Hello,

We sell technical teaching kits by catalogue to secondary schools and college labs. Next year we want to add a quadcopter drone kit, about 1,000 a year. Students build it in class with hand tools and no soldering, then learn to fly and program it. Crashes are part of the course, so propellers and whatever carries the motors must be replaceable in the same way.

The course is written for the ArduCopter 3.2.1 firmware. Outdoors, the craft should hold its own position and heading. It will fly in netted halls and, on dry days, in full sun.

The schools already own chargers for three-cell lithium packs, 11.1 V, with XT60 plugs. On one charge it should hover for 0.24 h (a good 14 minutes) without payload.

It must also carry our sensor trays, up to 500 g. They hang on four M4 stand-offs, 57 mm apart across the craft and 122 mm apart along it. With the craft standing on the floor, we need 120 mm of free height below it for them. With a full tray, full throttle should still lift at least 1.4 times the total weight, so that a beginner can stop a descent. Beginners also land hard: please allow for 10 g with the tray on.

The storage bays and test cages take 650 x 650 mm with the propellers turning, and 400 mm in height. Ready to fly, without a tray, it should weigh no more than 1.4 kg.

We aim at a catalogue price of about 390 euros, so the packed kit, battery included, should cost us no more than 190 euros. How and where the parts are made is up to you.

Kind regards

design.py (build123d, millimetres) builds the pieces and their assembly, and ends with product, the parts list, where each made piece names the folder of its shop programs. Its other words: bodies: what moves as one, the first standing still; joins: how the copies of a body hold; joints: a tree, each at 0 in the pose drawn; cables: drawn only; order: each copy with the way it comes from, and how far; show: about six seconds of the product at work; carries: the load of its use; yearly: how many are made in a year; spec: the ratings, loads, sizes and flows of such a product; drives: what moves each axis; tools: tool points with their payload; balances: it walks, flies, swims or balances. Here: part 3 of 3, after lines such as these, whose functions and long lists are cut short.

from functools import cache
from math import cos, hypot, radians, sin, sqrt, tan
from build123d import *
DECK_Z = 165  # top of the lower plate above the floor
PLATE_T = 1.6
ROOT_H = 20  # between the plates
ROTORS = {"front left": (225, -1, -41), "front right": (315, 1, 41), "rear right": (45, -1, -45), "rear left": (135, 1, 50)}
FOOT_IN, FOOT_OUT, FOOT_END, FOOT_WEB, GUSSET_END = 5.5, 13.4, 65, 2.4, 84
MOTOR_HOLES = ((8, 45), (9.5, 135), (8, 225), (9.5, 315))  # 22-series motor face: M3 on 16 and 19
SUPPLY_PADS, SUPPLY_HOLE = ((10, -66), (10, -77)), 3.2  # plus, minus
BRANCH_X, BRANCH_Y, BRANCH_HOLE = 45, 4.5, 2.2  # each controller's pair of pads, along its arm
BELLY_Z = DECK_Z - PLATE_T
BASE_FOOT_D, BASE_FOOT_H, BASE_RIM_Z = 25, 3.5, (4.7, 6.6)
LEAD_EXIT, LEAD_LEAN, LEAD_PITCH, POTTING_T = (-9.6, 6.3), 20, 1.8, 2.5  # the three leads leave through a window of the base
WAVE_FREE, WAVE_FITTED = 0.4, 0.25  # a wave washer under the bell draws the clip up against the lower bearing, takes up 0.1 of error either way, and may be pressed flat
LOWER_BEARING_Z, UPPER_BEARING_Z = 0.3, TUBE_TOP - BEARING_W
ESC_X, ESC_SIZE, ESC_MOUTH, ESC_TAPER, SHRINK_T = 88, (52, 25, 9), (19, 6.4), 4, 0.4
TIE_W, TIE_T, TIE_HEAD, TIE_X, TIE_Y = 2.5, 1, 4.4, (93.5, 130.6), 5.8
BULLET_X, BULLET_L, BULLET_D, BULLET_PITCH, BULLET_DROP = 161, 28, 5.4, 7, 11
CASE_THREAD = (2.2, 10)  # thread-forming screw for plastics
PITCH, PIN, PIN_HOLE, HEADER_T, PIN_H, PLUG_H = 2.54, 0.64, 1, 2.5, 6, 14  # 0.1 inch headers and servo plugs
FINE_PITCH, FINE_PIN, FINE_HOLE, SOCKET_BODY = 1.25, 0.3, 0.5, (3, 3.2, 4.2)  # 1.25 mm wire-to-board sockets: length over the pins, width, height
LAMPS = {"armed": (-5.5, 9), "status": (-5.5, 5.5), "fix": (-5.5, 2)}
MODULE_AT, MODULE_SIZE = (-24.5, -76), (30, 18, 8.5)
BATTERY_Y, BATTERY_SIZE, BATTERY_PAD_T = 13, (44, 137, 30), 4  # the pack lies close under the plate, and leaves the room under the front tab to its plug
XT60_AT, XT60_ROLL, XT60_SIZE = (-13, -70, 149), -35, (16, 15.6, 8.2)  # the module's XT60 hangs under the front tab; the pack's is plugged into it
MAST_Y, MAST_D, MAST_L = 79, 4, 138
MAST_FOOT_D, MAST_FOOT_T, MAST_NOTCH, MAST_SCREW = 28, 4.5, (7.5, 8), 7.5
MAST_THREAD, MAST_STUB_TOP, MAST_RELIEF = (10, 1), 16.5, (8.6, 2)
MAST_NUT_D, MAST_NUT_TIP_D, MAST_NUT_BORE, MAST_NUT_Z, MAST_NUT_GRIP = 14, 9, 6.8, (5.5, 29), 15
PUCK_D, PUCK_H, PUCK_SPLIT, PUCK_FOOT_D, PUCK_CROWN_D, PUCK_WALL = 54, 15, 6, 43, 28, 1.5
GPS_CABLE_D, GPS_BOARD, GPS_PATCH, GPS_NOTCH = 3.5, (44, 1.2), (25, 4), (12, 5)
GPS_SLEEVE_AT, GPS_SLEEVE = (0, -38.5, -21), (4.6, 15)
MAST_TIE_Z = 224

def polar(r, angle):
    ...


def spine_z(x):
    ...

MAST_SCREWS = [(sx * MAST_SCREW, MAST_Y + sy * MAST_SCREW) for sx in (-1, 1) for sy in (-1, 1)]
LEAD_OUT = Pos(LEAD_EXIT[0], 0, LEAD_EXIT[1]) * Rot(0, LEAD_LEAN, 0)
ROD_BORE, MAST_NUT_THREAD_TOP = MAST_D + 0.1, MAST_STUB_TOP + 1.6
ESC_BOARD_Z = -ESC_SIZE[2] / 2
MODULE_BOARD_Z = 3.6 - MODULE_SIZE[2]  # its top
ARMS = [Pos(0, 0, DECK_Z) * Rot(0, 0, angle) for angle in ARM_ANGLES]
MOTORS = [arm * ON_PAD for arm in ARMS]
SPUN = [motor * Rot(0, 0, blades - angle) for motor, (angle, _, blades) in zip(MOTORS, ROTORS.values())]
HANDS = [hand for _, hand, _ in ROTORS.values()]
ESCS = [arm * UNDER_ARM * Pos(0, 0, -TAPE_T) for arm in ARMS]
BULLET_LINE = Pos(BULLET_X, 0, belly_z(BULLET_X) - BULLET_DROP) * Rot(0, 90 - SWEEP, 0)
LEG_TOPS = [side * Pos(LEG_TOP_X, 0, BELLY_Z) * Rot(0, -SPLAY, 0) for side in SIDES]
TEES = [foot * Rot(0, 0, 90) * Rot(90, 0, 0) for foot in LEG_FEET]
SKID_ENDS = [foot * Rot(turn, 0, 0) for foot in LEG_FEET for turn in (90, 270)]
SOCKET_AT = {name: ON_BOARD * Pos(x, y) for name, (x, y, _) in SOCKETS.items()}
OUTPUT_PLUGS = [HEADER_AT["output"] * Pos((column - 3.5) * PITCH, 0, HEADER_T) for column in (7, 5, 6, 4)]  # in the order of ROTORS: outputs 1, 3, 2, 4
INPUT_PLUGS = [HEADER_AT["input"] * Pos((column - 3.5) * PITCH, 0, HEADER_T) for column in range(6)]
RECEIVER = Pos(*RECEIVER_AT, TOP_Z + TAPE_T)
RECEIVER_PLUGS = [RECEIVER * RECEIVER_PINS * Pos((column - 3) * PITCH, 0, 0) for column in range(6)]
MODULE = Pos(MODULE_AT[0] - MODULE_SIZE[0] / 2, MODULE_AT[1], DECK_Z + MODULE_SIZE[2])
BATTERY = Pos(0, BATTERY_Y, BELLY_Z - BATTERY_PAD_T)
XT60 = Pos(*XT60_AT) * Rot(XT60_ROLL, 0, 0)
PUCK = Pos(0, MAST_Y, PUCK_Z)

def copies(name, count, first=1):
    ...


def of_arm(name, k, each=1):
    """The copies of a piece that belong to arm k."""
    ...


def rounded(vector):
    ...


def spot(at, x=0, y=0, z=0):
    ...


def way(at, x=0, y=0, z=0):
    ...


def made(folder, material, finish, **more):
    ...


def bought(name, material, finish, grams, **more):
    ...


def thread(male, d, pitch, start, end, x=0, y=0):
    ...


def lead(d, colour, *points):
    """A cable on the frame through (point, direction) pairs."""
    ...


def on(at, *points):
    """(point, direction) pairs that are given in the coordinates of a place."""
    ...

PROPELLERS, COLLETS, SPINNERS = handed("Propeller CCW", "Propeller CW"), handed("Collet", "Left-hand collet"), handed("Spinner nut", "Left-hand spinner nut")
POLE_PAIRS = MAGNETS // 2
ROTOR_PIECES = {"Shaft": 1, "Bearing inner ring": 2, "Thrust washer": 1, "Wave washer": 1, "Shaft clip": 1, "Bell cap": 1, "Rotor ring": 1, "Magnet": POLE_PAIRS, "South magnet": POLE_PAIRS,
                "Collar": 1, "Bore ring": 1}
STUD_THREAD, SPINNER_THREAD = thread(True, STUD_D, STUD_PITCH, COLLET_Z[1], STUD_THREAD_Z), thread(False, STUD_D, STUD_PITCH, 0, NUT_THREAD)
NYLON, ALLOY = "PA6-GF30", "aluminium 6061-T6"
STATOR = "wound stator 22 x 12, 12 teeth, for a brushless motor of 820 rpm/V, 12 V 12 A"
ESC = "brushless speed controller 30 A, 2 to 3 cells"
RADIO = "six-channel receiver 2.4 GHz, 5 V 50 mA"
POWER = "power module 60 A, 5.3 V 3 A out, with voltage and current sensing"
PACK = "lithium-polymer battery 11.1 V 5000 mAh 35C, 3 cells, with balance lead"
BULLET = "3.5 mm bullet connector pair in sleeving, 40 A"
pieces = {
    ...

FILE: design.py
    "Leg": bought("carbon fibre tube 16 x 14 x 151, ground outside to h9, ends chamfered", "carbon fibre", "#2b2826 plastic", 11),
    "Tee": made("tee", NYLON, "black plastic"),
    "Tee screw": {"bought": "ISO4762 M2.5x8", "finish": "zinc steel"},
    "Tee nut": {"bought": "ISO4032 M2.5"},  # one flat lies against the collar, which keeps it from turning
    "Skid": bought("carbon fibre tube 10 x 8 x 250, ground outside to h9, ends chamfered", "carbon fibre", "#2b2826 plastic", 11),
    "Skid sleeve": bought("grooved foam grip 19 x 93 for 10 mm tube", "foam", "#26262a plastic", 2, inside="#c0281e plastic"),  # one extrusion, a dark skin on a red core, ground on a mandrel by its maker
    "Skid cap": made("skid_cap", "rubber EPDM", "black plastic"),
    "Motor base": made("motor_base", ALLOY, "aluminium", threads=[thread(False, 3, 0.5, 0, BASE_RIM_Z[1], *polar(*hole)) for hole in MOTOR_HOLES]),
    "Stator core": bought(STATOR, "electrical steel M270-35A", "#3f7d4a paint", 14),
    "Stator winding": bought(STATOR, "copper", "copper", 9),
    "Lead potting": bought("neutral-cure silicone adhesive, 0.1 ml", "silicone", "black plastic", 0.1),
    "Bearing outer ring": bought("ball bearing 693ZZ 3 x 8 x 4", "bearing steel 100Cr6", "steel", 0.6),
    "Bearing inner ring": bought("ball bearing 693ZZ 3 x 8 x 4", "bearing steel 100Cr6", "steel", 0.2),
    "Motor screw": {"bought": "ISO4762 M3x8"},
    "Shaft": made("shaft", "stainless steel 420", "steel"),
    "Thrust washer": bought("brass shim washer 3.1 x 4.4 x 0.5", "brass C260", "brass", 0.03),
    "Wave washer": bought(f"wave spring washer 3.1 x 4.4 x 0.1, two waves, {WAVE_FREE} high when free, 10 N/mm", "spring steel", "blackened steel", 0.01),
    "Shaft clip": {"bought": "DIN6799 2.3"},
    "Bell cap": made("bell_cap", ALLOY, "aluminium"),
    "Rotor ring": made("rotor_ring", "free-cutting steel 11SMnPb30", "blackened steel"),
    "Magnet": bought("neodymium arc magnet N42SH 12 x 4.2 x 1.5, north pole on the hollow face", "neodymium", "nickel", 0.56),
    "South magnet": bought("neodymium arc magnet N42SH 12 x 4.2 x 1.5, south pole on the hollow face", "neodymium", "nickel", 0.56),
    "Collet": made("collet", ALLOY, "aluminium", threads=[STUD_THREAD]),
    "Collar": made("collar", ALLOY, "aluminium"),
    "Bore ring": made("bore_ring", "acetal (POM)", "black plastic"),
    "Propeller CW": made("propeller_cw", NYLON, "#303236 plastic"),
    "Propeller CCW": made("propeller_ccw", NYLON, "#303236 plastic"),
    "Spinner nut": made("spinner_nut", ALLOY, "aluminium", threads=[SPINNER_THREAD]),
    # The clockwise rotors' studs and nuts are cut M5 left-hand, so that every propeller's drag tightens its nut; a listed thread has no hand
    "Left-hand collet": made("collet_left", ALLOY, "aluminium", threads=[STUD_THREAD]),
    "Left-hand spinner nut": made("spinner_nut_left", ALLOY, "aluminium", threads=[SPINNER_THREAD]),
    "Controller tape": bought("double-sided foam tape 30 x 18 x 1", "foam", "black plastic", 0.1),
    "Controller sleeve": bought(ESC, "PVC", "#e8c24a plastic", 1.5),
    "Controller board": bought(ESC, "FR4", "green plastic", 19),
    "Heat spreader": bought(ESC, "aluminium 5052-H32", "aluminium", 2.6),
    "Inner tie": bought("cable tie 2.5 x 150", "PA6", "black plastic", 0.3, flexible=True),
    "Outer tie": bought("cable tie 2.5 x 150", "PA6", "black plastic", 0.3, flexible=True),
    "Red bullet pair": bought(BULLET, "brass C360", "#d8524a plastic", 1.6),
    "Black bullet pair": bought(BULLET, "brass C360", "black plastic", 1.6),
    "Yellow bullet pair": bought(BULLET, "brass C360", "#e8c24a plastic", 1.6),
    "Mount tape": bought("double-sided foam tape 6 x 44 x 2", "foam", "black plastic", 0.1),
    "Mount base": made("mount_base", "FR4", "black plastic"),
    "Mount cradle": made("mount_cradle", "FR4", "black plastic"),
    # Each ball gives 0.5 N/mm upright and 0.2 sideways: the 45 g on them swing at 33 and 20 Hz, well under the rotors' 80 Hz in hover
    "Damper": bought("hollow anti-vibration ball 10.6 x 7, wall 0.6, 30 Shore A, for 6 mm holes", "silicone", "#19b5dc plastic", 0.5),
    "Autopilot tape": bought("double-sided foam tape 20 x 44 x 2", "foam", "black plastic", 0.3),
    "Autopilot tray": made("pilot_tray", "ASA", "black plastic"),
    "Autopilot board": made("pilot_board", "FR4", "#3b1f5e plastic"),
    "Autopilot lid": made("pilot_lid", "ASA", "black plastic"),
    "Barometer foam": bought("self-adhesive open-cell foam pad 6 x 8 x 8", "foam", "black plastic", 0.02),
    "Light pipe": bought("rear-mounted light pipe 2 x 7.2, with a collar for a 1.5 wall", "PC", "clear", 0.03),
    "Case screw": bought("thread-forming pan-head screw for plastics 2.2 x 10", "bolt steel 23MnB4", "blackened steel", 0.35,
                         threads=[thread(True, CASE_THREAD[0], -0.98, 0, -CASE_THREAD[1])]),
    "Servo header": bought("pin header 3 x 8, 2.54 mm", "PBT-GF30", "#4a4538 plastic", 1.6),
    "Analog header": bought("pin header 3 x 9, 2.54 mm", "PBT-GF30", "#4a4538 plastic", 1.8),
    "Six-pin socket": bought("wire-to-board socket, 6 pins, 1.25 mm", "PA6", "#e8e2cc plastic", 0.2),
    "Five-pin socket": bought("wire-to-board socket, 5 pins, 1.25 mm", "PA6", "#e8e2cc plastic", 0.2),
    "Four-pin socket": bought("wire-to-board socket, 4 pins, 1.25 mm", "PA6", "#e8e2cc plastic", 0.1),
    "USB socket": bought("micro-B USB socket", "stainless steel 304", "steel", 0.3),

    "Power plug": bought("keyed crimp plug, 6 pins, 1.25 mm", "PA6", "white plastic", 0.1),
    "GPS plug": bought("keyed crimp plug, 5 pins, 1.25 mm", "PA6", "white plastic", 0.1),
    "Compass plug": bought("keyed crimp plug, 4 pins, 1.25 mm", "PA6", "white plastic", 0.1),
    "Servo plug": bought("servo plug, 3 pins, 2.54 mm", "PA6", "black plastic", 0.4),
    "Receiver tape": bought("double-sided foam tape 16 x 40 x 1", "foam", "black plastic", 0.1),
    "Receiver case": bought(RADIO, "ABS", "black plastic", 6),
    "Receiver board": bought(RADIO, "FR4", "green plastic", 8),
    "Power module sleeve": bought(POWER, "PVC", "clear", 1),
    "Power module board": bought(POWER, "FR4", "#4c5560 plastic", 9),
    "Module tie": bought("cable tie 2.5 x 100", "PA6", "black plastic", 0.2, flexible=True),
    "Module plug": bought("XT60 connector, 60 A", "PA6", "#f0c020 plastic", 3.5),
    "Battery plug": bought("XT60 connector, 60 A", "PA6", "#f0c020 plastic", 3.5),
    "Battery pad": bought("self-adhesive foam pad 40 x 14 x 4", "foam", "black plastic", 0.3),
    "Battery wrap": bought(PACK, "PVC", "#22252b plastic", 20),
    "Battery cells": bought(PACK, "lithium polymer", "aluminium", 380),
    "Battery strap": bought("hook-and-loop strap 20 x 260", "fabric", "black plastic", 5),
    "Mast foot": made("mast_foot", ALLOY, "black anodised", threads=[thread(True, *MAST_THREAD, MAST_STUB_TOP, MAST_FOOT_T + MAST_RELIEF[1]),
                                                                     *[thread(False, 3, 0.5, 0, MAST_FOOT_T, x, y - MAST_Y) for x, y in MAST_SCREWS]]),
    "Mast screw": {"bought": "ISO7380 M3x6"},
    "Mast ferrule": made("mast_ferrule", ALLOY, "black anodised"),
    "Mast nut": made("mast_nut", ALLOY, "black anodised", threads=[thread(False, *MAST_THREAD, MAST_NUT_Z[0], MAST_NUT_THREAD_TOP)]),
    "Mast rod": bought("carbon fibre rod 4 x 138", "carbon fibre", "black plastic", 2.8),
    "Mast disc": made("mast_disc", ALLOY, "black anodised"),
    "Puck tape": bought("double-sided foam tape 20 x 20 x 1", "foam", "black plastic", 0.1),
    "Puck base": made("puck_base", "ASA", "black plastic"),
    "Puck lid": made("puck_lid", "ASA", "black plastic"),
    "GPS module": bought("satellite receiver and compass module with patch antenna, 5 V 60 mA", "FR4", "#b9a27a plastic", 16),
    "Cable sleeve": bought("heat-shrink sleeve 6/3 x 15", "PVC", "black plastic", 0.1),
    "Mast tie": bought("cable tie 2.5 x 100", "PA6", "black plastic", 0.1, flexible=True),
}

bodies = {"frame": ["Lower plate-1"]}
bodies.update({f"{name} rotor": [PROPELLERS[k], COLLETS[k], SPINNERS[k]] + [copy for piece, each in ROTOR_PIECES.items() for copy in of_arm(piece, k, each)] for k, name in enumerate(ROTORS)})
joints = [{"name": name, "type": "hinge", "on": "frame", "moves": f"{name} rotor", "at": spot(at, z=UPPER_BEARING_Z), "axis": way(at, z=1)} for name, at in zip(ROTORS, MOTORS)]

ROLL = range(len(ROTORS))
PILOT_SOCKETS = ["Six-pin socket-1", "Five-pin socket-1", "Four-pin socket-1"]
PILOT_PLUGS = ["Power plug-1", "GPS plug-1", "Compass plug-1"]
PILOT_CONNECTORS = [*copies("Servo header", 2), "Analog header-1", *PILOT_SOCKETS, "Five-pin socket-2", "USB socket-1"]
INSERTS = [of_arm("Insert", k, 3) + copies("Insert", 2, 13 + 2 * k) for k in ROLL]

joins = []
for k in ROLL:
    one = lambda name: f"{name}-{k + 1}"
    joins += [[insert, one("Arm"), "press"] for insert in INSERTS[k]]  # knurled, and melted in hot
    joins += [[one("Arm rod"), one("Arm"), "glue"], [one("Stator core"), one("Motor base"), "glue"], [one("Rotor ring"), one("Bell cap"), "glue"],
              [one("Shaft"), one("Bell cap"), "press"], [one("Lead potting"), one("Motor base"), "glue"]]
    joins += [[outer, one("Motor base"), "press"] for outer in of_arm("Bearing outer ring", k, 2)]
    joins += [[magnet, one("Rotor ring"), "glue"] for pole in ("Magnet", "South magnet") for magnet in of_arm(pole, k, POLE_PAIRS)]
    joins += [[one("Bore ring"), PROPELLERS[k], "press"]]
    joins += [[COLLETS[k], one("Shaft"), "clamp"]]  # the nut draws the slit cone into the collar, which shuts it on the shaft
    joins += [[one("Controller tape"), one("Arm"), "glue"], [one("Controller tape"), one("Controller sleeve"), "glue"]]
    joins += [[one("Heat spreader"), one("Controller board"), "glue"]]  # it lies on a tacky thermal pad, and the sleeve holds it
    joins += [[one(tie), one(what), "tie"] for tie in ("Inner tie", "Outer tie") for what in ("Arm", "Controller sleeve")]
    joins += [[one("Skid sleeve"), f"Skid-{k // 2 + 1}", "press"], [one("Skid cap"), f"Skid-{k // 2 + 1}", "press"]]
    joins += [[one("Damper"), plate, "snap"] for plate in ("Mount base-1", "Mount cradle-1")]
joins += [[f"{collar_name}-{n}", f"{tube_name}-{n}", "clamp"] for n in (1, 2) for collar_name, tube_name in (("Leg socket", "Leg"), ("Tee", "Leg"), ("Tee", "Skid"))]
TAPED = {"Mount": ("Top plate", "Mount base"), "Autopilot": ("Mount cradle", "Autopilot tray"), "Receiver": ("Top plate", "Receiver case"), "Puck": ("Mast disc", "Puck base")}
joins += [[f"{tape} tape-1", f"{side}-1", "glue"] for tape, sides in TAPED.items() for side in sides]
joins += [["Mount tape-2", f"{side}-1", "glue"] for side in TAPED["Mount"]]
joins += [[pipe, "Autopilot lid-1", "press"] for pipe in copies("Light pipe", len(LAMPS))]
joins += [["Barometer foam-1", "Autopilot lid-1", "glue"]]
joins += [[connector, "Autopilot board-1", "solder"] for connector in PILOT_CONNECTORS]
# Plugs are held by their sprung contacts, and pull off by hand
joins += [[plug, socket, "press"] for plug, socket in zip(PILOT_PLUGS, PILOT_SOCKETS)]
joins += [[plug, pins, "press"] for plug, pins in zip(copies("Servo plug", 16), ["Servo header-1"] * 4 + ["Servo header-2"] * 6 + ["Receiver board-1"] * 6)]
joins += [["Module tie-1", "Power module sleeve-1", "tie"], ["Module tie-1", "Lower plate-1", "tie"]]
joins += [["Battery strap-1", what, "tie"] for what in ("Battery wrap-1", "Lower plate-1")]  # closed by hook and loop, and opened to change the battery
joins += [[battery_pad, "Lower plate-1", "glue"] for battery_pad in copies("Battery pad", 2)]
# The disc is glued on with its two holes on the craft's middle line; from then on tongue, pegs and ribs keep the compass's heading
joins += [["Mast rod-1", "Mast ferrule-1", "glue"], ["Mast rod-1", "Mast disc-1", "glue"], ["Mast tie-1", "Mast rod-1", "tie"], ["GPS module-1", "Puck base-1", "glue"],
          ["Puck lid-1", "Puck base-1", "glue"]]

ABOVE, BELOW, FRONT = [0, 0, 1], [0, 0, -1], [0, -1, 0]


def put(names, side=None, travel=30):
    names = [names] if isinstance(names, str) else names
    return {"put": names, "from": side, "travel": travel} if side else {"put": names}


def tied(name):
    return {"put": [name], "in_place": "tied"}


def motor_steps(k):
    one, up, down = lambda name: f"{name}-{k + 1}", way(MOTORS[k], z=1), way(MOTORS[k], z=-1)
    lower, upper = zip(of_arm("Bearing outer ring", k, 2), of_arm("Bearing inner ring", k, 2))
    # The shaft is pressed until its tip meets the anvil's stop. Once the magnets' glue has set, the bell is balanced to G6.3 with a dab of putty between two of them
    bell = [put(one("Bell cap")), put(one("Shaft"), down, 25), put(one("Rotor ring"), down, 30), *[put(of_arm(pole, k, POLE_PAIRS), down, 30) for pole in ("Magnet", "South magnet")]]
    return [put(one("Motor base")), put(list(lower), down, 10), put(list(upper), up, 10), put([one("Stator core"), one("Stator winding")], up, 25),
            {"put": [one("Lead potting")], "in_place": "poured"}, put(one("Wave washer"), up, 10),
            {"group": one("bell"), "steps": bell}, put("@" + one("bell"), up, 35), put(one("Thrust washer"), down, 10), put(one("Shaft clip"), way(SPUN[k], x=-1), 20)]


def arm_steps(k):
    one, up, down = lambda name: f"{name}-{k + 1}", way(MOTORS[k], z=1), way(MOTORS[k], z=-1)
    return [put(one("Arm")), put(INSERTS[k][:3], ABOVE, 10), put(INSERTS[k][3:], BELOW, 10), put(one("Arm rod"), BELOW, 40),
            {"group": one("motor"), "steps": motor_steps(k)}, put("@" + one("motor"), up, 20), put(of_arm("Motor screw", k, 4), down, 15)]


def controller_steps(k):
    """Its leads are soldered to the lower plate, so it goes on after the arm, and stays with the plate when an arm is changed."""
    one = lambda name: f"{name}-{k + 1}"
    return [put(one("Controller tape"), BELOW, 20), put([one("Controller sleeve"), one("Controller board"), one("Heat spreader")], BELOW),
            tied(one("Inner tie")), tied(one("Outer tie")), put([one(f"{colour} bullet pair") for colour in ("Red", "Black", "Yellow")], BELOW)]


def leg_steps(n):
    out, along = way(TEES[n], z=1), [way(at, z=1) for at in SKID_ENDS[2 * n : 2 * n + 2]]
    back = [-v for v in out]
    return [put(f"Tee-{n + 1}"), put(f"Skid-{n + 1}", along[0], 150), put(f"Leg-{n + 1}", way(TEES[n], y=1), 25),
            put(copies("Tee screw", 2, 1 + 2 * n), out, 20), put(copies("Tee nut", 2, 1 + 2 * n), back, 15),
            *[put(f"{name}-{2 * n + end + 1}", along[end], travel) for name, travel in (("Skid sleeve", 115), ("Skid cap", 20)) for end in (0, 1)]]


order = [put("Lower plate-1"), put(copies("Leg socket", 2), BELOW), put(copies("Socket screw", 8), BELOW, 40), put(copies("Lock nut", 8), ABOVE, 15),
         put("Mast foot-1", ABOVE), put(copies("Mast screw", 4), BELOW, 10), put(["Power module sleeve-1", "Power module board-1"], ABOVE), tied("Module tie-1")]
for k in ROLL:
    order += [{"group": f"arm-{k + 1}", "steps": arm_steps(k)}, put(f"@arm-{k + 1}", ABOVE, 40), put(copies("Frame screw", 2, 13 + 2 * k), BELOW, 15)]
    order += controller_steps(k)
order += [put("Top plate-1", ABOVE), put(copies("Frame screw", 12), ABOVE, 15)]
for n, top in enumerate(LEG_TOPS):  # the sockets' screws are drawn tight with both skids flat on the bench, which sets the splayed legs' skids parallel
    order += [{"group": f"leg-{n + 1}", "steps": leg_steps(n)}, put(f"@leg-{n + 1}", way(top, z=-1), 40), put(f"Clamp screw-{n + 1}", way(top, y=-1), 20),
              put(f"Lock nut-{n + 9}", way(top, y=1), 15)]
order += [
    {"group": "mount", "steps": [put("Mount base-1"), put(copies("Damper", 4), ABOVE, 15), put("Mount cradle-1", ABOVE, 15)]},
    put(copies("Mount tape", 2), ABOVE), put("@mount", ABOVE), put("Autopilot tape-1", ABOVE),
    {"group": "autopilot", "steps": [  # built up in the upturned lid
        put("Autopilot lid-1"), put(copies("Light pipe", len(LAMPS)), BELOW, 10), put("Barometer foam-1", BELOW, 15),
        {"group": "board", "steps": [put("Autopilot board-1"), put(PILOT_CONNECTORS, ABOVE, 10)]}, put("@board", BELOW, 15),
        put("Autopilot tray-1", BELOW, 15), put(copies("Case screw", 4), ABOVE, 15)]},
    put("@autopilot", ABOVE), put("Receiver tape-1", ABOVE), put(["Receiver case-1", "Receiver board-1"], ABOVE),
    *[put(plug, ABOVE, 15) for plug in copies("Servo plug", 10)], *[put(plug, FRONT, 10) for plug in copies("Servo plug", 6, 11)], put(PILOT_PLUGS, ABOVE, 15),
    put("Mast ferrule-1", ABOVE), put("Mast nut-1", ABOVE), put("Mast rod-1", ABOVE), put("Mast disc-1", ABOVE), put("Puck tape-1", ABOVE),
    {"group": "puck", "steps": [put("Puck base-1"), put("GPS module-1", ABOVE, 15), put("Puck lid-1", ABOVE, 15)]}, put("@puck", ABOVE),
    put("Cable sleeve-1", BELOW), tied("Mast tie-1"),
    put(copies("Battery pad", 2), BELOW), put(["Battery wrap-1", "Battery cells-1"], BELOW, 40), tied("Battery strap-1"),
]
for k in ROLL:
    order += [{"group": f"propeller-{k + 1}", "steps": [put(PROPELLERS[k]), put(f"Bore ring-{k + 1}", way(MOTORS[k], z=-1), 10)]}]
    order += [put(copy, way(MOTORS[k], z=1)) for copy in (COLLETS[k], f"Collar-{k + 1}", f"@propeller-{k + 1}", SPINNERS[k])]
order += [put(["Module plug-1", "Battery plug-1"], FRONT, 40)]  # last, with the hands off the propellers; each half comes on its own leads

# Supply rails
#   11.1 V, 15 A in hover, 48 A peak: battery (175 A) - XT60 (60 A) - power module (60 A) - 14 AWG silicone wire - the lower plate's two pours - 18 AWG - four 30 A controllers, 12 A each.
#   5.3 V, 3 A: the power module's converter - red lead - 0.5 A resettable fuse - autopilot, and from there the receiver (ribbon) and the puck (its cable): 0.3 A in all.
#   3.3 V, 0.05 A: the autopilot's regulator, for gyro, barometer and log memory.
# Each motor: its controller - three blue leads - bullet plugs - three motor leads. The controller takes 1 to 2 ms pulses by a three-wire lead; outputs 1 and 2 feed
#   the clockwise diagonal, 3 and 4 the anticlockwise one. There is no brake and no encoder: the controller senses the idle phase.
# Firmware: the autopilot has the APM 2 pin-out, and runs ArduCopter 3.2.1 with frame type H (an X whose motors 1 and 2 turn clockwise); its second processor, an ATmega328P, runs ArduPPM,
#   which merges the receiver's channels and gives the failsafe when they stop. Three lamps show through the lid: red for armed, yellow for status, blue for a satellite fix.
#   The gyro's forward axis points to the input header, which lies toward the mast: the firmware is loaded with its board orientation at yaw 180, so that outputs 1 and 3 are the front pair.
# Stop: the radio disarms the motors, and pulling the XT60 cuts every rail.
# Protection: the motors' rail still lacks its fuse, which must hold at 48 A, since a blown one would drop the craft. The autopilot reads the battery's voltage and current, and lands it at 10.5 V; the controllers cut off at 9 V.
SIGNAL_COLOURS = ("white", "#c0281e", "black")
RIBBON_COLOURS = ("black", "white", "#9a9a9a", "#6a4a9c", "#1560c0", "#2aa08a", "#e8c24a", "#e08a30")
WIRE_D, PHASE_D, BRANCH_D, MAIN_D = 1.1, 1.7, 2.4, 3.4
DOWNWARD, UPWARD = (0, 0, -1), (0, 0, 1)
# Ways of the signal leads from the top plate's windows to the output header: point, direction, the way the three wires lie side by side
SIGNAL_WAYS = (
    (((-34, -48, 193), (1, -1, 0), (1, 1, 0)), ((-12, -53, 191), (1, 0, 0), (0, 1, 0)), ((7, -47, 200), (1, 0.6, 1.6), (0, 1, 0)), ((19, -39, 219), (0.1, 0.3, 1), (0, 1, 0)),
     ((14.5, -31, 230), (-1, 0.7, 0), (0, 1, 0))),
    (((32, -45, 203), (-0.3, -0.1, 1), (1, 1, 0)), ((24, -35, 229), (-0.7, 0.6, 1), (1, 1, 0)), ((11, -29, 236), (-1, 0.3, 0), (0, 1, 0))),
    (((33, 28, 204), (-0.3, -1, 0.7), (-1, 0, 0)), ((24, 0, 220), (-0.4, -1, 0.6), (-1, 0, 0)), ((11, -21, 233), (-0.7, -1, 0), (-1, 1, 0))),
    (((-32, 24, 198), (0.2, -1, 0.4), (-1, 0, 0)), ((-27, -5, 212), (0.3, -1, 0.6), (0, 0.6, 1)), ((-16, -22, 225), (1, -0.6, 0.5), (0.5, 1, 0.2)),
     ((-4, -27, 230), (1, 0, 0), (0, 1, 0))),
)
RIBBON_WAY = (((40.5, -41, 204), UPWARD, (1, 0, 0)), ((38, -29, 217), (-0.1, 1, 0.9), (1, 0, 0)), ((35, -8, 232), (-0.2, 1, 0.7), (1, 0, 0)),
              ((25, 14, 241), (-1, 1, 0.3), (1, 1, 0)), ((8, 24, 243), (-1, 0.2, -0.1), (0.3, 1, 0.3)))
MODULE_WAY = (((-45, -78, 178), (0, 0, 1), (0, 1, 0)), ((-37, -67, 190), (1, 0.9, 0.3), (-0.5, 1, 0)), ((-10, -58, 189), (1, 0.15, 0), (0, 1, 0)),
              ((22, -52, 191), (1, 0.3, 0.1), (0, 1, 0)), ((33, -40, 198), (0, 1, 0.8), (-1, 0, 0)), ((30, -26, 211), (-0.3, 0.7, 1), (-1, -0.4, 0)), ((23, -18, 219), (-1, 0.4, 0), (0, -1, 0)))


def beside(path, offset):
    """One wire of a flat bundle."""
    return [(rounded(Vector(p) + Vector(across).normalized() * offset), v) for p, v, across in path]


cables = []
for k, (at, motor, esc, plug) in enumerate(zip(ARMS, MOTORS, ESCS, OUTPUT_PLUGS)):
    for n in (-1, 0, 1):
        bullet = at * BULLET_LINE * Pos(0, n * BULLET_PITCH)
        cables += [lead(PHASE_D, "black", *on(motor * LEAD_OUT, ((0, n * LEAD_PITCH, 0.8), DOWNWARD), ((0, n * LEAD_PITCH, -8), DOWNWARD)),
                        *on(motor, ((-27, n * 3.5, -14), (-1, n * 0.2, -0.1))), *on(bullet, ((0, 0, BULLET_L), DOWNWARD))),
                   lead(BRANCH_D - 0.2, "#1560c0", *on(bullet, ((0, 0, 0), DOWNWARD)),
                        *on(esc, ((ESC_SIZE[0], n * 5.5, ESC_BOARD_Z), (-1, 0, 0)), ((ESC_SIZE[0] - ESC_TAPER - 0.5, n * 5.5, ESC_BOARD_Z), (-1, 0, 0))))]
        start = on(esc, ((ESC_TAPER, n * 1.15, ESC_BOARD_Z), (-1, 0, 0)))
        start += on(at, ((FOOT_END - 2, n * 1.15, 4), (-1, 0, 0)), ((51, n * 1.15, 12), UPWARD), ((51, n * 1.15, ROOT_H + PLATE_T), UPWARD))
        cables += [lead(WIRE_D, SIGNAL_COLOURS[n + 1], *start, *beside(SIGNAL_WAYS[k], n * 1.15), *on(plug, ((0, n * PITCH, PLUG_H), DOWNWARD)))]
    for side, colour in ((1, "#c0281e"), (-1, "black")):
        cables += [lead(BRANCH_D, colour, *on(esc, ((ESC_TAPER, side * 5, ESC_BOARD_Z), (-1, 0, 0))),
                        *on(at, ((FOOT_END, side * 3.6, 4), (-1, 0, 0)), ((54, side * 3.8, 4.6), (-1, 0, 0)), ((BRANCH_X, side * BRANCH_Y, 0), (-0.8, 0, -1))))]
for n, colour in enumerate(RIBBON_COLOURS):  # ground, plus, six channels
    column, row = max(n - 2, 0), max(2 - n, 0) - 1
    cables += [lead(1.3, colour, *on(RECEIVER_PLUGS[column], ((0, -row * PITCH, PLUG_H), UPWARD)), *beside(RIBBON_WAY, (n - 3.5) * 1.3),
                    *on(INPUT_PLUGS[column], ((0, row * PITCH, PLUG_H), DOWNWARD)))]
for n, colour in zip((-1, 0, 1), ("black", "#c0281e", "#c0281e")):
    cables += [lead(WIRE_D, colour, *on(MODULE, ((4, n * 1.15, -3.4), (-1, 0, 0))), *beside(MODULE_WAY, n * 1.15),
                    *on(SOCKET_AT["power"], ((0, -n * 2 * FINE_PITCH, SOCKET_BODY[2] + 1), DOWNWARD)))]
for side, colour, pad_at in zip((1, -1), ("#c0281e", "black"), SUPPLY_PADS):
    plug, mouth = XT60 * Pos(0, side * 3.6), Vector(spot(MODULE, -1, side * 5.4, -3.6))
    loop_r, start_y = (mouth.Z - plug.position.Z) / 2, plug.position.Y
    drift = lambda a: (mouth.Y - start_y) * (1 - cos(radians(a))) / 2
    loop = [((mouth.X - loop_r * sin(radians(a)), start_y + drift(a), mouth.Z - loop_r - loop_r * cos(radians(a))),  # a half turn round the plate's edge
             (-cos(radians(a)), drift(90) / loop_r * sin(radians(a)), sin(radians(a)))) for a in range(0, 181, 45)]
    tab = on(BATTERY, *[((12 - side * 3.6, y - BATTERY_SIZE[1] / 2, 3 - BATTERY_SIZE[2] / 2), FRONT) for y in (6, -1)])
    start, end = Vector(tab[-1][0]), Vector(spot(plug, XT60_SIZE[0] / 2))
    share = cos(radians(45))  # a quarter turn from the pack to the plug
    bight = [((end.X + (start.X - end.X) * share, start.Y + (end.Y - start.Y) * share, (start.Z + end.Z) / 2), end - start)]
    cables += [lead(MAIN_D, colour, *tab, *bight, *on(plug, ((XT60_SIZE[0] / 2, 0, 0), (-1, 0, 0)))),
               lead(MAIN_D, colour, *on(plug, ((-XT60_SIZE[0], 0, 0), (-1, 0, 0))), *loop, *on(MODULE, ((7, side * 6.2, MODULE_BOARD_Z), (1, 0, -0.3)))),
               lead(MAIN_D, colour, *on(MODULE, ((MODULE_SIZE[0] - 4, side * 5.5, MODULE_BOARD_Z), (1, 0, 0.4))), ((*pad_at, DECK_Z), (1, 0, -1)))]
GPS_SPLIT = (17, 34, 219)
# Socket, colour and place in pitches of the puck's six wires: plus, transmit, receive, ground; clock, data
GPS_WIRES = (("gps", "#c0281e", -2), ("gps", "#e8c24a", -1), ("gps", "#1560c0", 0), ("gps", "black", 2), ("compass", "white", -0.5), ("compass", "#2aa08a", 0.5))
cables += [lead(GPS_CABLE_D, "black", *on(PUCK, ((0, -17, PUCK_SPLIT), FRONT), ((0, -27, PUCK_SPLIT), FRONT), ((0, -35, 2.6), (0, -1, -1))),
                *on(PUCK * Pos(*GPS_SLEEVE_AT), ((0, 0, GPS_SLEEVE[1]), DOWNWARD), ((0, 0, 0), DOWNWARD)), ((1, 58, 264), (0, 0.6, -1)),
                ((0, MAST_Y - (MAST_D + GPS_CABLE_D) / 2, MAST_TIE_Z), DOWNWARD),
                ((8, 62, 208), (0.6, -1, 0)), ((15, 47, 213), (0.2, -1, 0.6)), (GPS_SPLIT, FRONT))]
for name, colour, y in GPS_WIRES:
    cables += [lead(0.9, colour, ((GPS_SPLIT[0] + y / 2, GPS_SPLIT[1], GPS_SPLIT[2] + (0.8 if name == "compass" else -0.4)), FRONT),
                    *on(SOCKET_AT[name], ((0, y * FINE_PITCH, SOCKET_BODY[2] + 1), DOWNWARD)))]
cables += [lead(1.2, "#c8c8c8", *on(RECEIVER, ((8, 20, 7), (0, 1, 0)), ((8, 25, 7), (0, 1, 0))),
                *on(ARMS[2], ((TIE_X[0], -7, spine_z(TIE_X[0]) + 3), (1, 0.1, 0)), ((TIE_X[1] + 8, 0, spine_z(TIE_X[1] + 8) + 2.2), (1, 0.1, 0.1)))),
           lead(1.4, "black", *on(RECEIVER, ((-8, 20, 7), (0, 1, 0)), ((-8, 30, 7), (0, 1, 0))), ((10, 54, 189), (-1, 0, 0)),
                *on(ARMS[3], ((85, -17, 24), (1, 0.1, 0.1)), ((130, -15, 28), (1, 0, 0.1))))]

RATED_NM, PEAK_NM = 0.09, 0.14  # at 820 rpm/V: 8 A without end, 12 A for a minute; hovering takes 0.059, and 0.080 with the payload
NO_LOAD_RPM, FULL_THRUST = 9100, 7  # at 11.1 V; newtons, at the 7000 rpm that the propeller allows
PAYLOAD_DROP = 41  # the payload hangs under the pack, on its own four M4 stand-offs in the hanger holes, which pass beside the pack
spin = lambda turns: {name: hand * 360 * turns for name, hand in zip(ROTORS, HANDS)}

product = {
    "name": "Mayfly training quadcopter kit",
    "yearly": 1000,
    "pieces": pieces,
    "bodies": bodies,
    "joins": joins,
    "joints": joints,
    "drives": [{"joint": name, "by": [f"Stator core-{k + 1}", f"Rotor ring-{k + 1}"], "rated": RATED_NM, "peak": PEAK_NM, "speed": NO_LOAD_RPM * 6, "brake": False}
               for k, name in enumerate(ROTORS)],
    "tools": [{"on": "Lower plate-1", "at": [0, 0, BELLY_Z - PAYLOAD_DROP], "payload_kg": 0.5}],
    "balances": True,
    "cables": cables,
    "order": order,
    "carries": [{"on": ["Lower plate-1"], "newtons": 5}],
    "show": [{"move": spin(1), "seconds": 2}, {"move": spin(9), "seconds": 4, "steady": True}],
    "spec": {"grams": 1330,
             "volts": 11.1, "watts": 164, "run_hours": 0.27,  # hovering without payload
             "loads": [{"on": f"Motor base-{k + 1}", "newtons": FULL_THRUST, "way": way(at, z=1)} for k, at in enumerate(MOTORS)]},
}
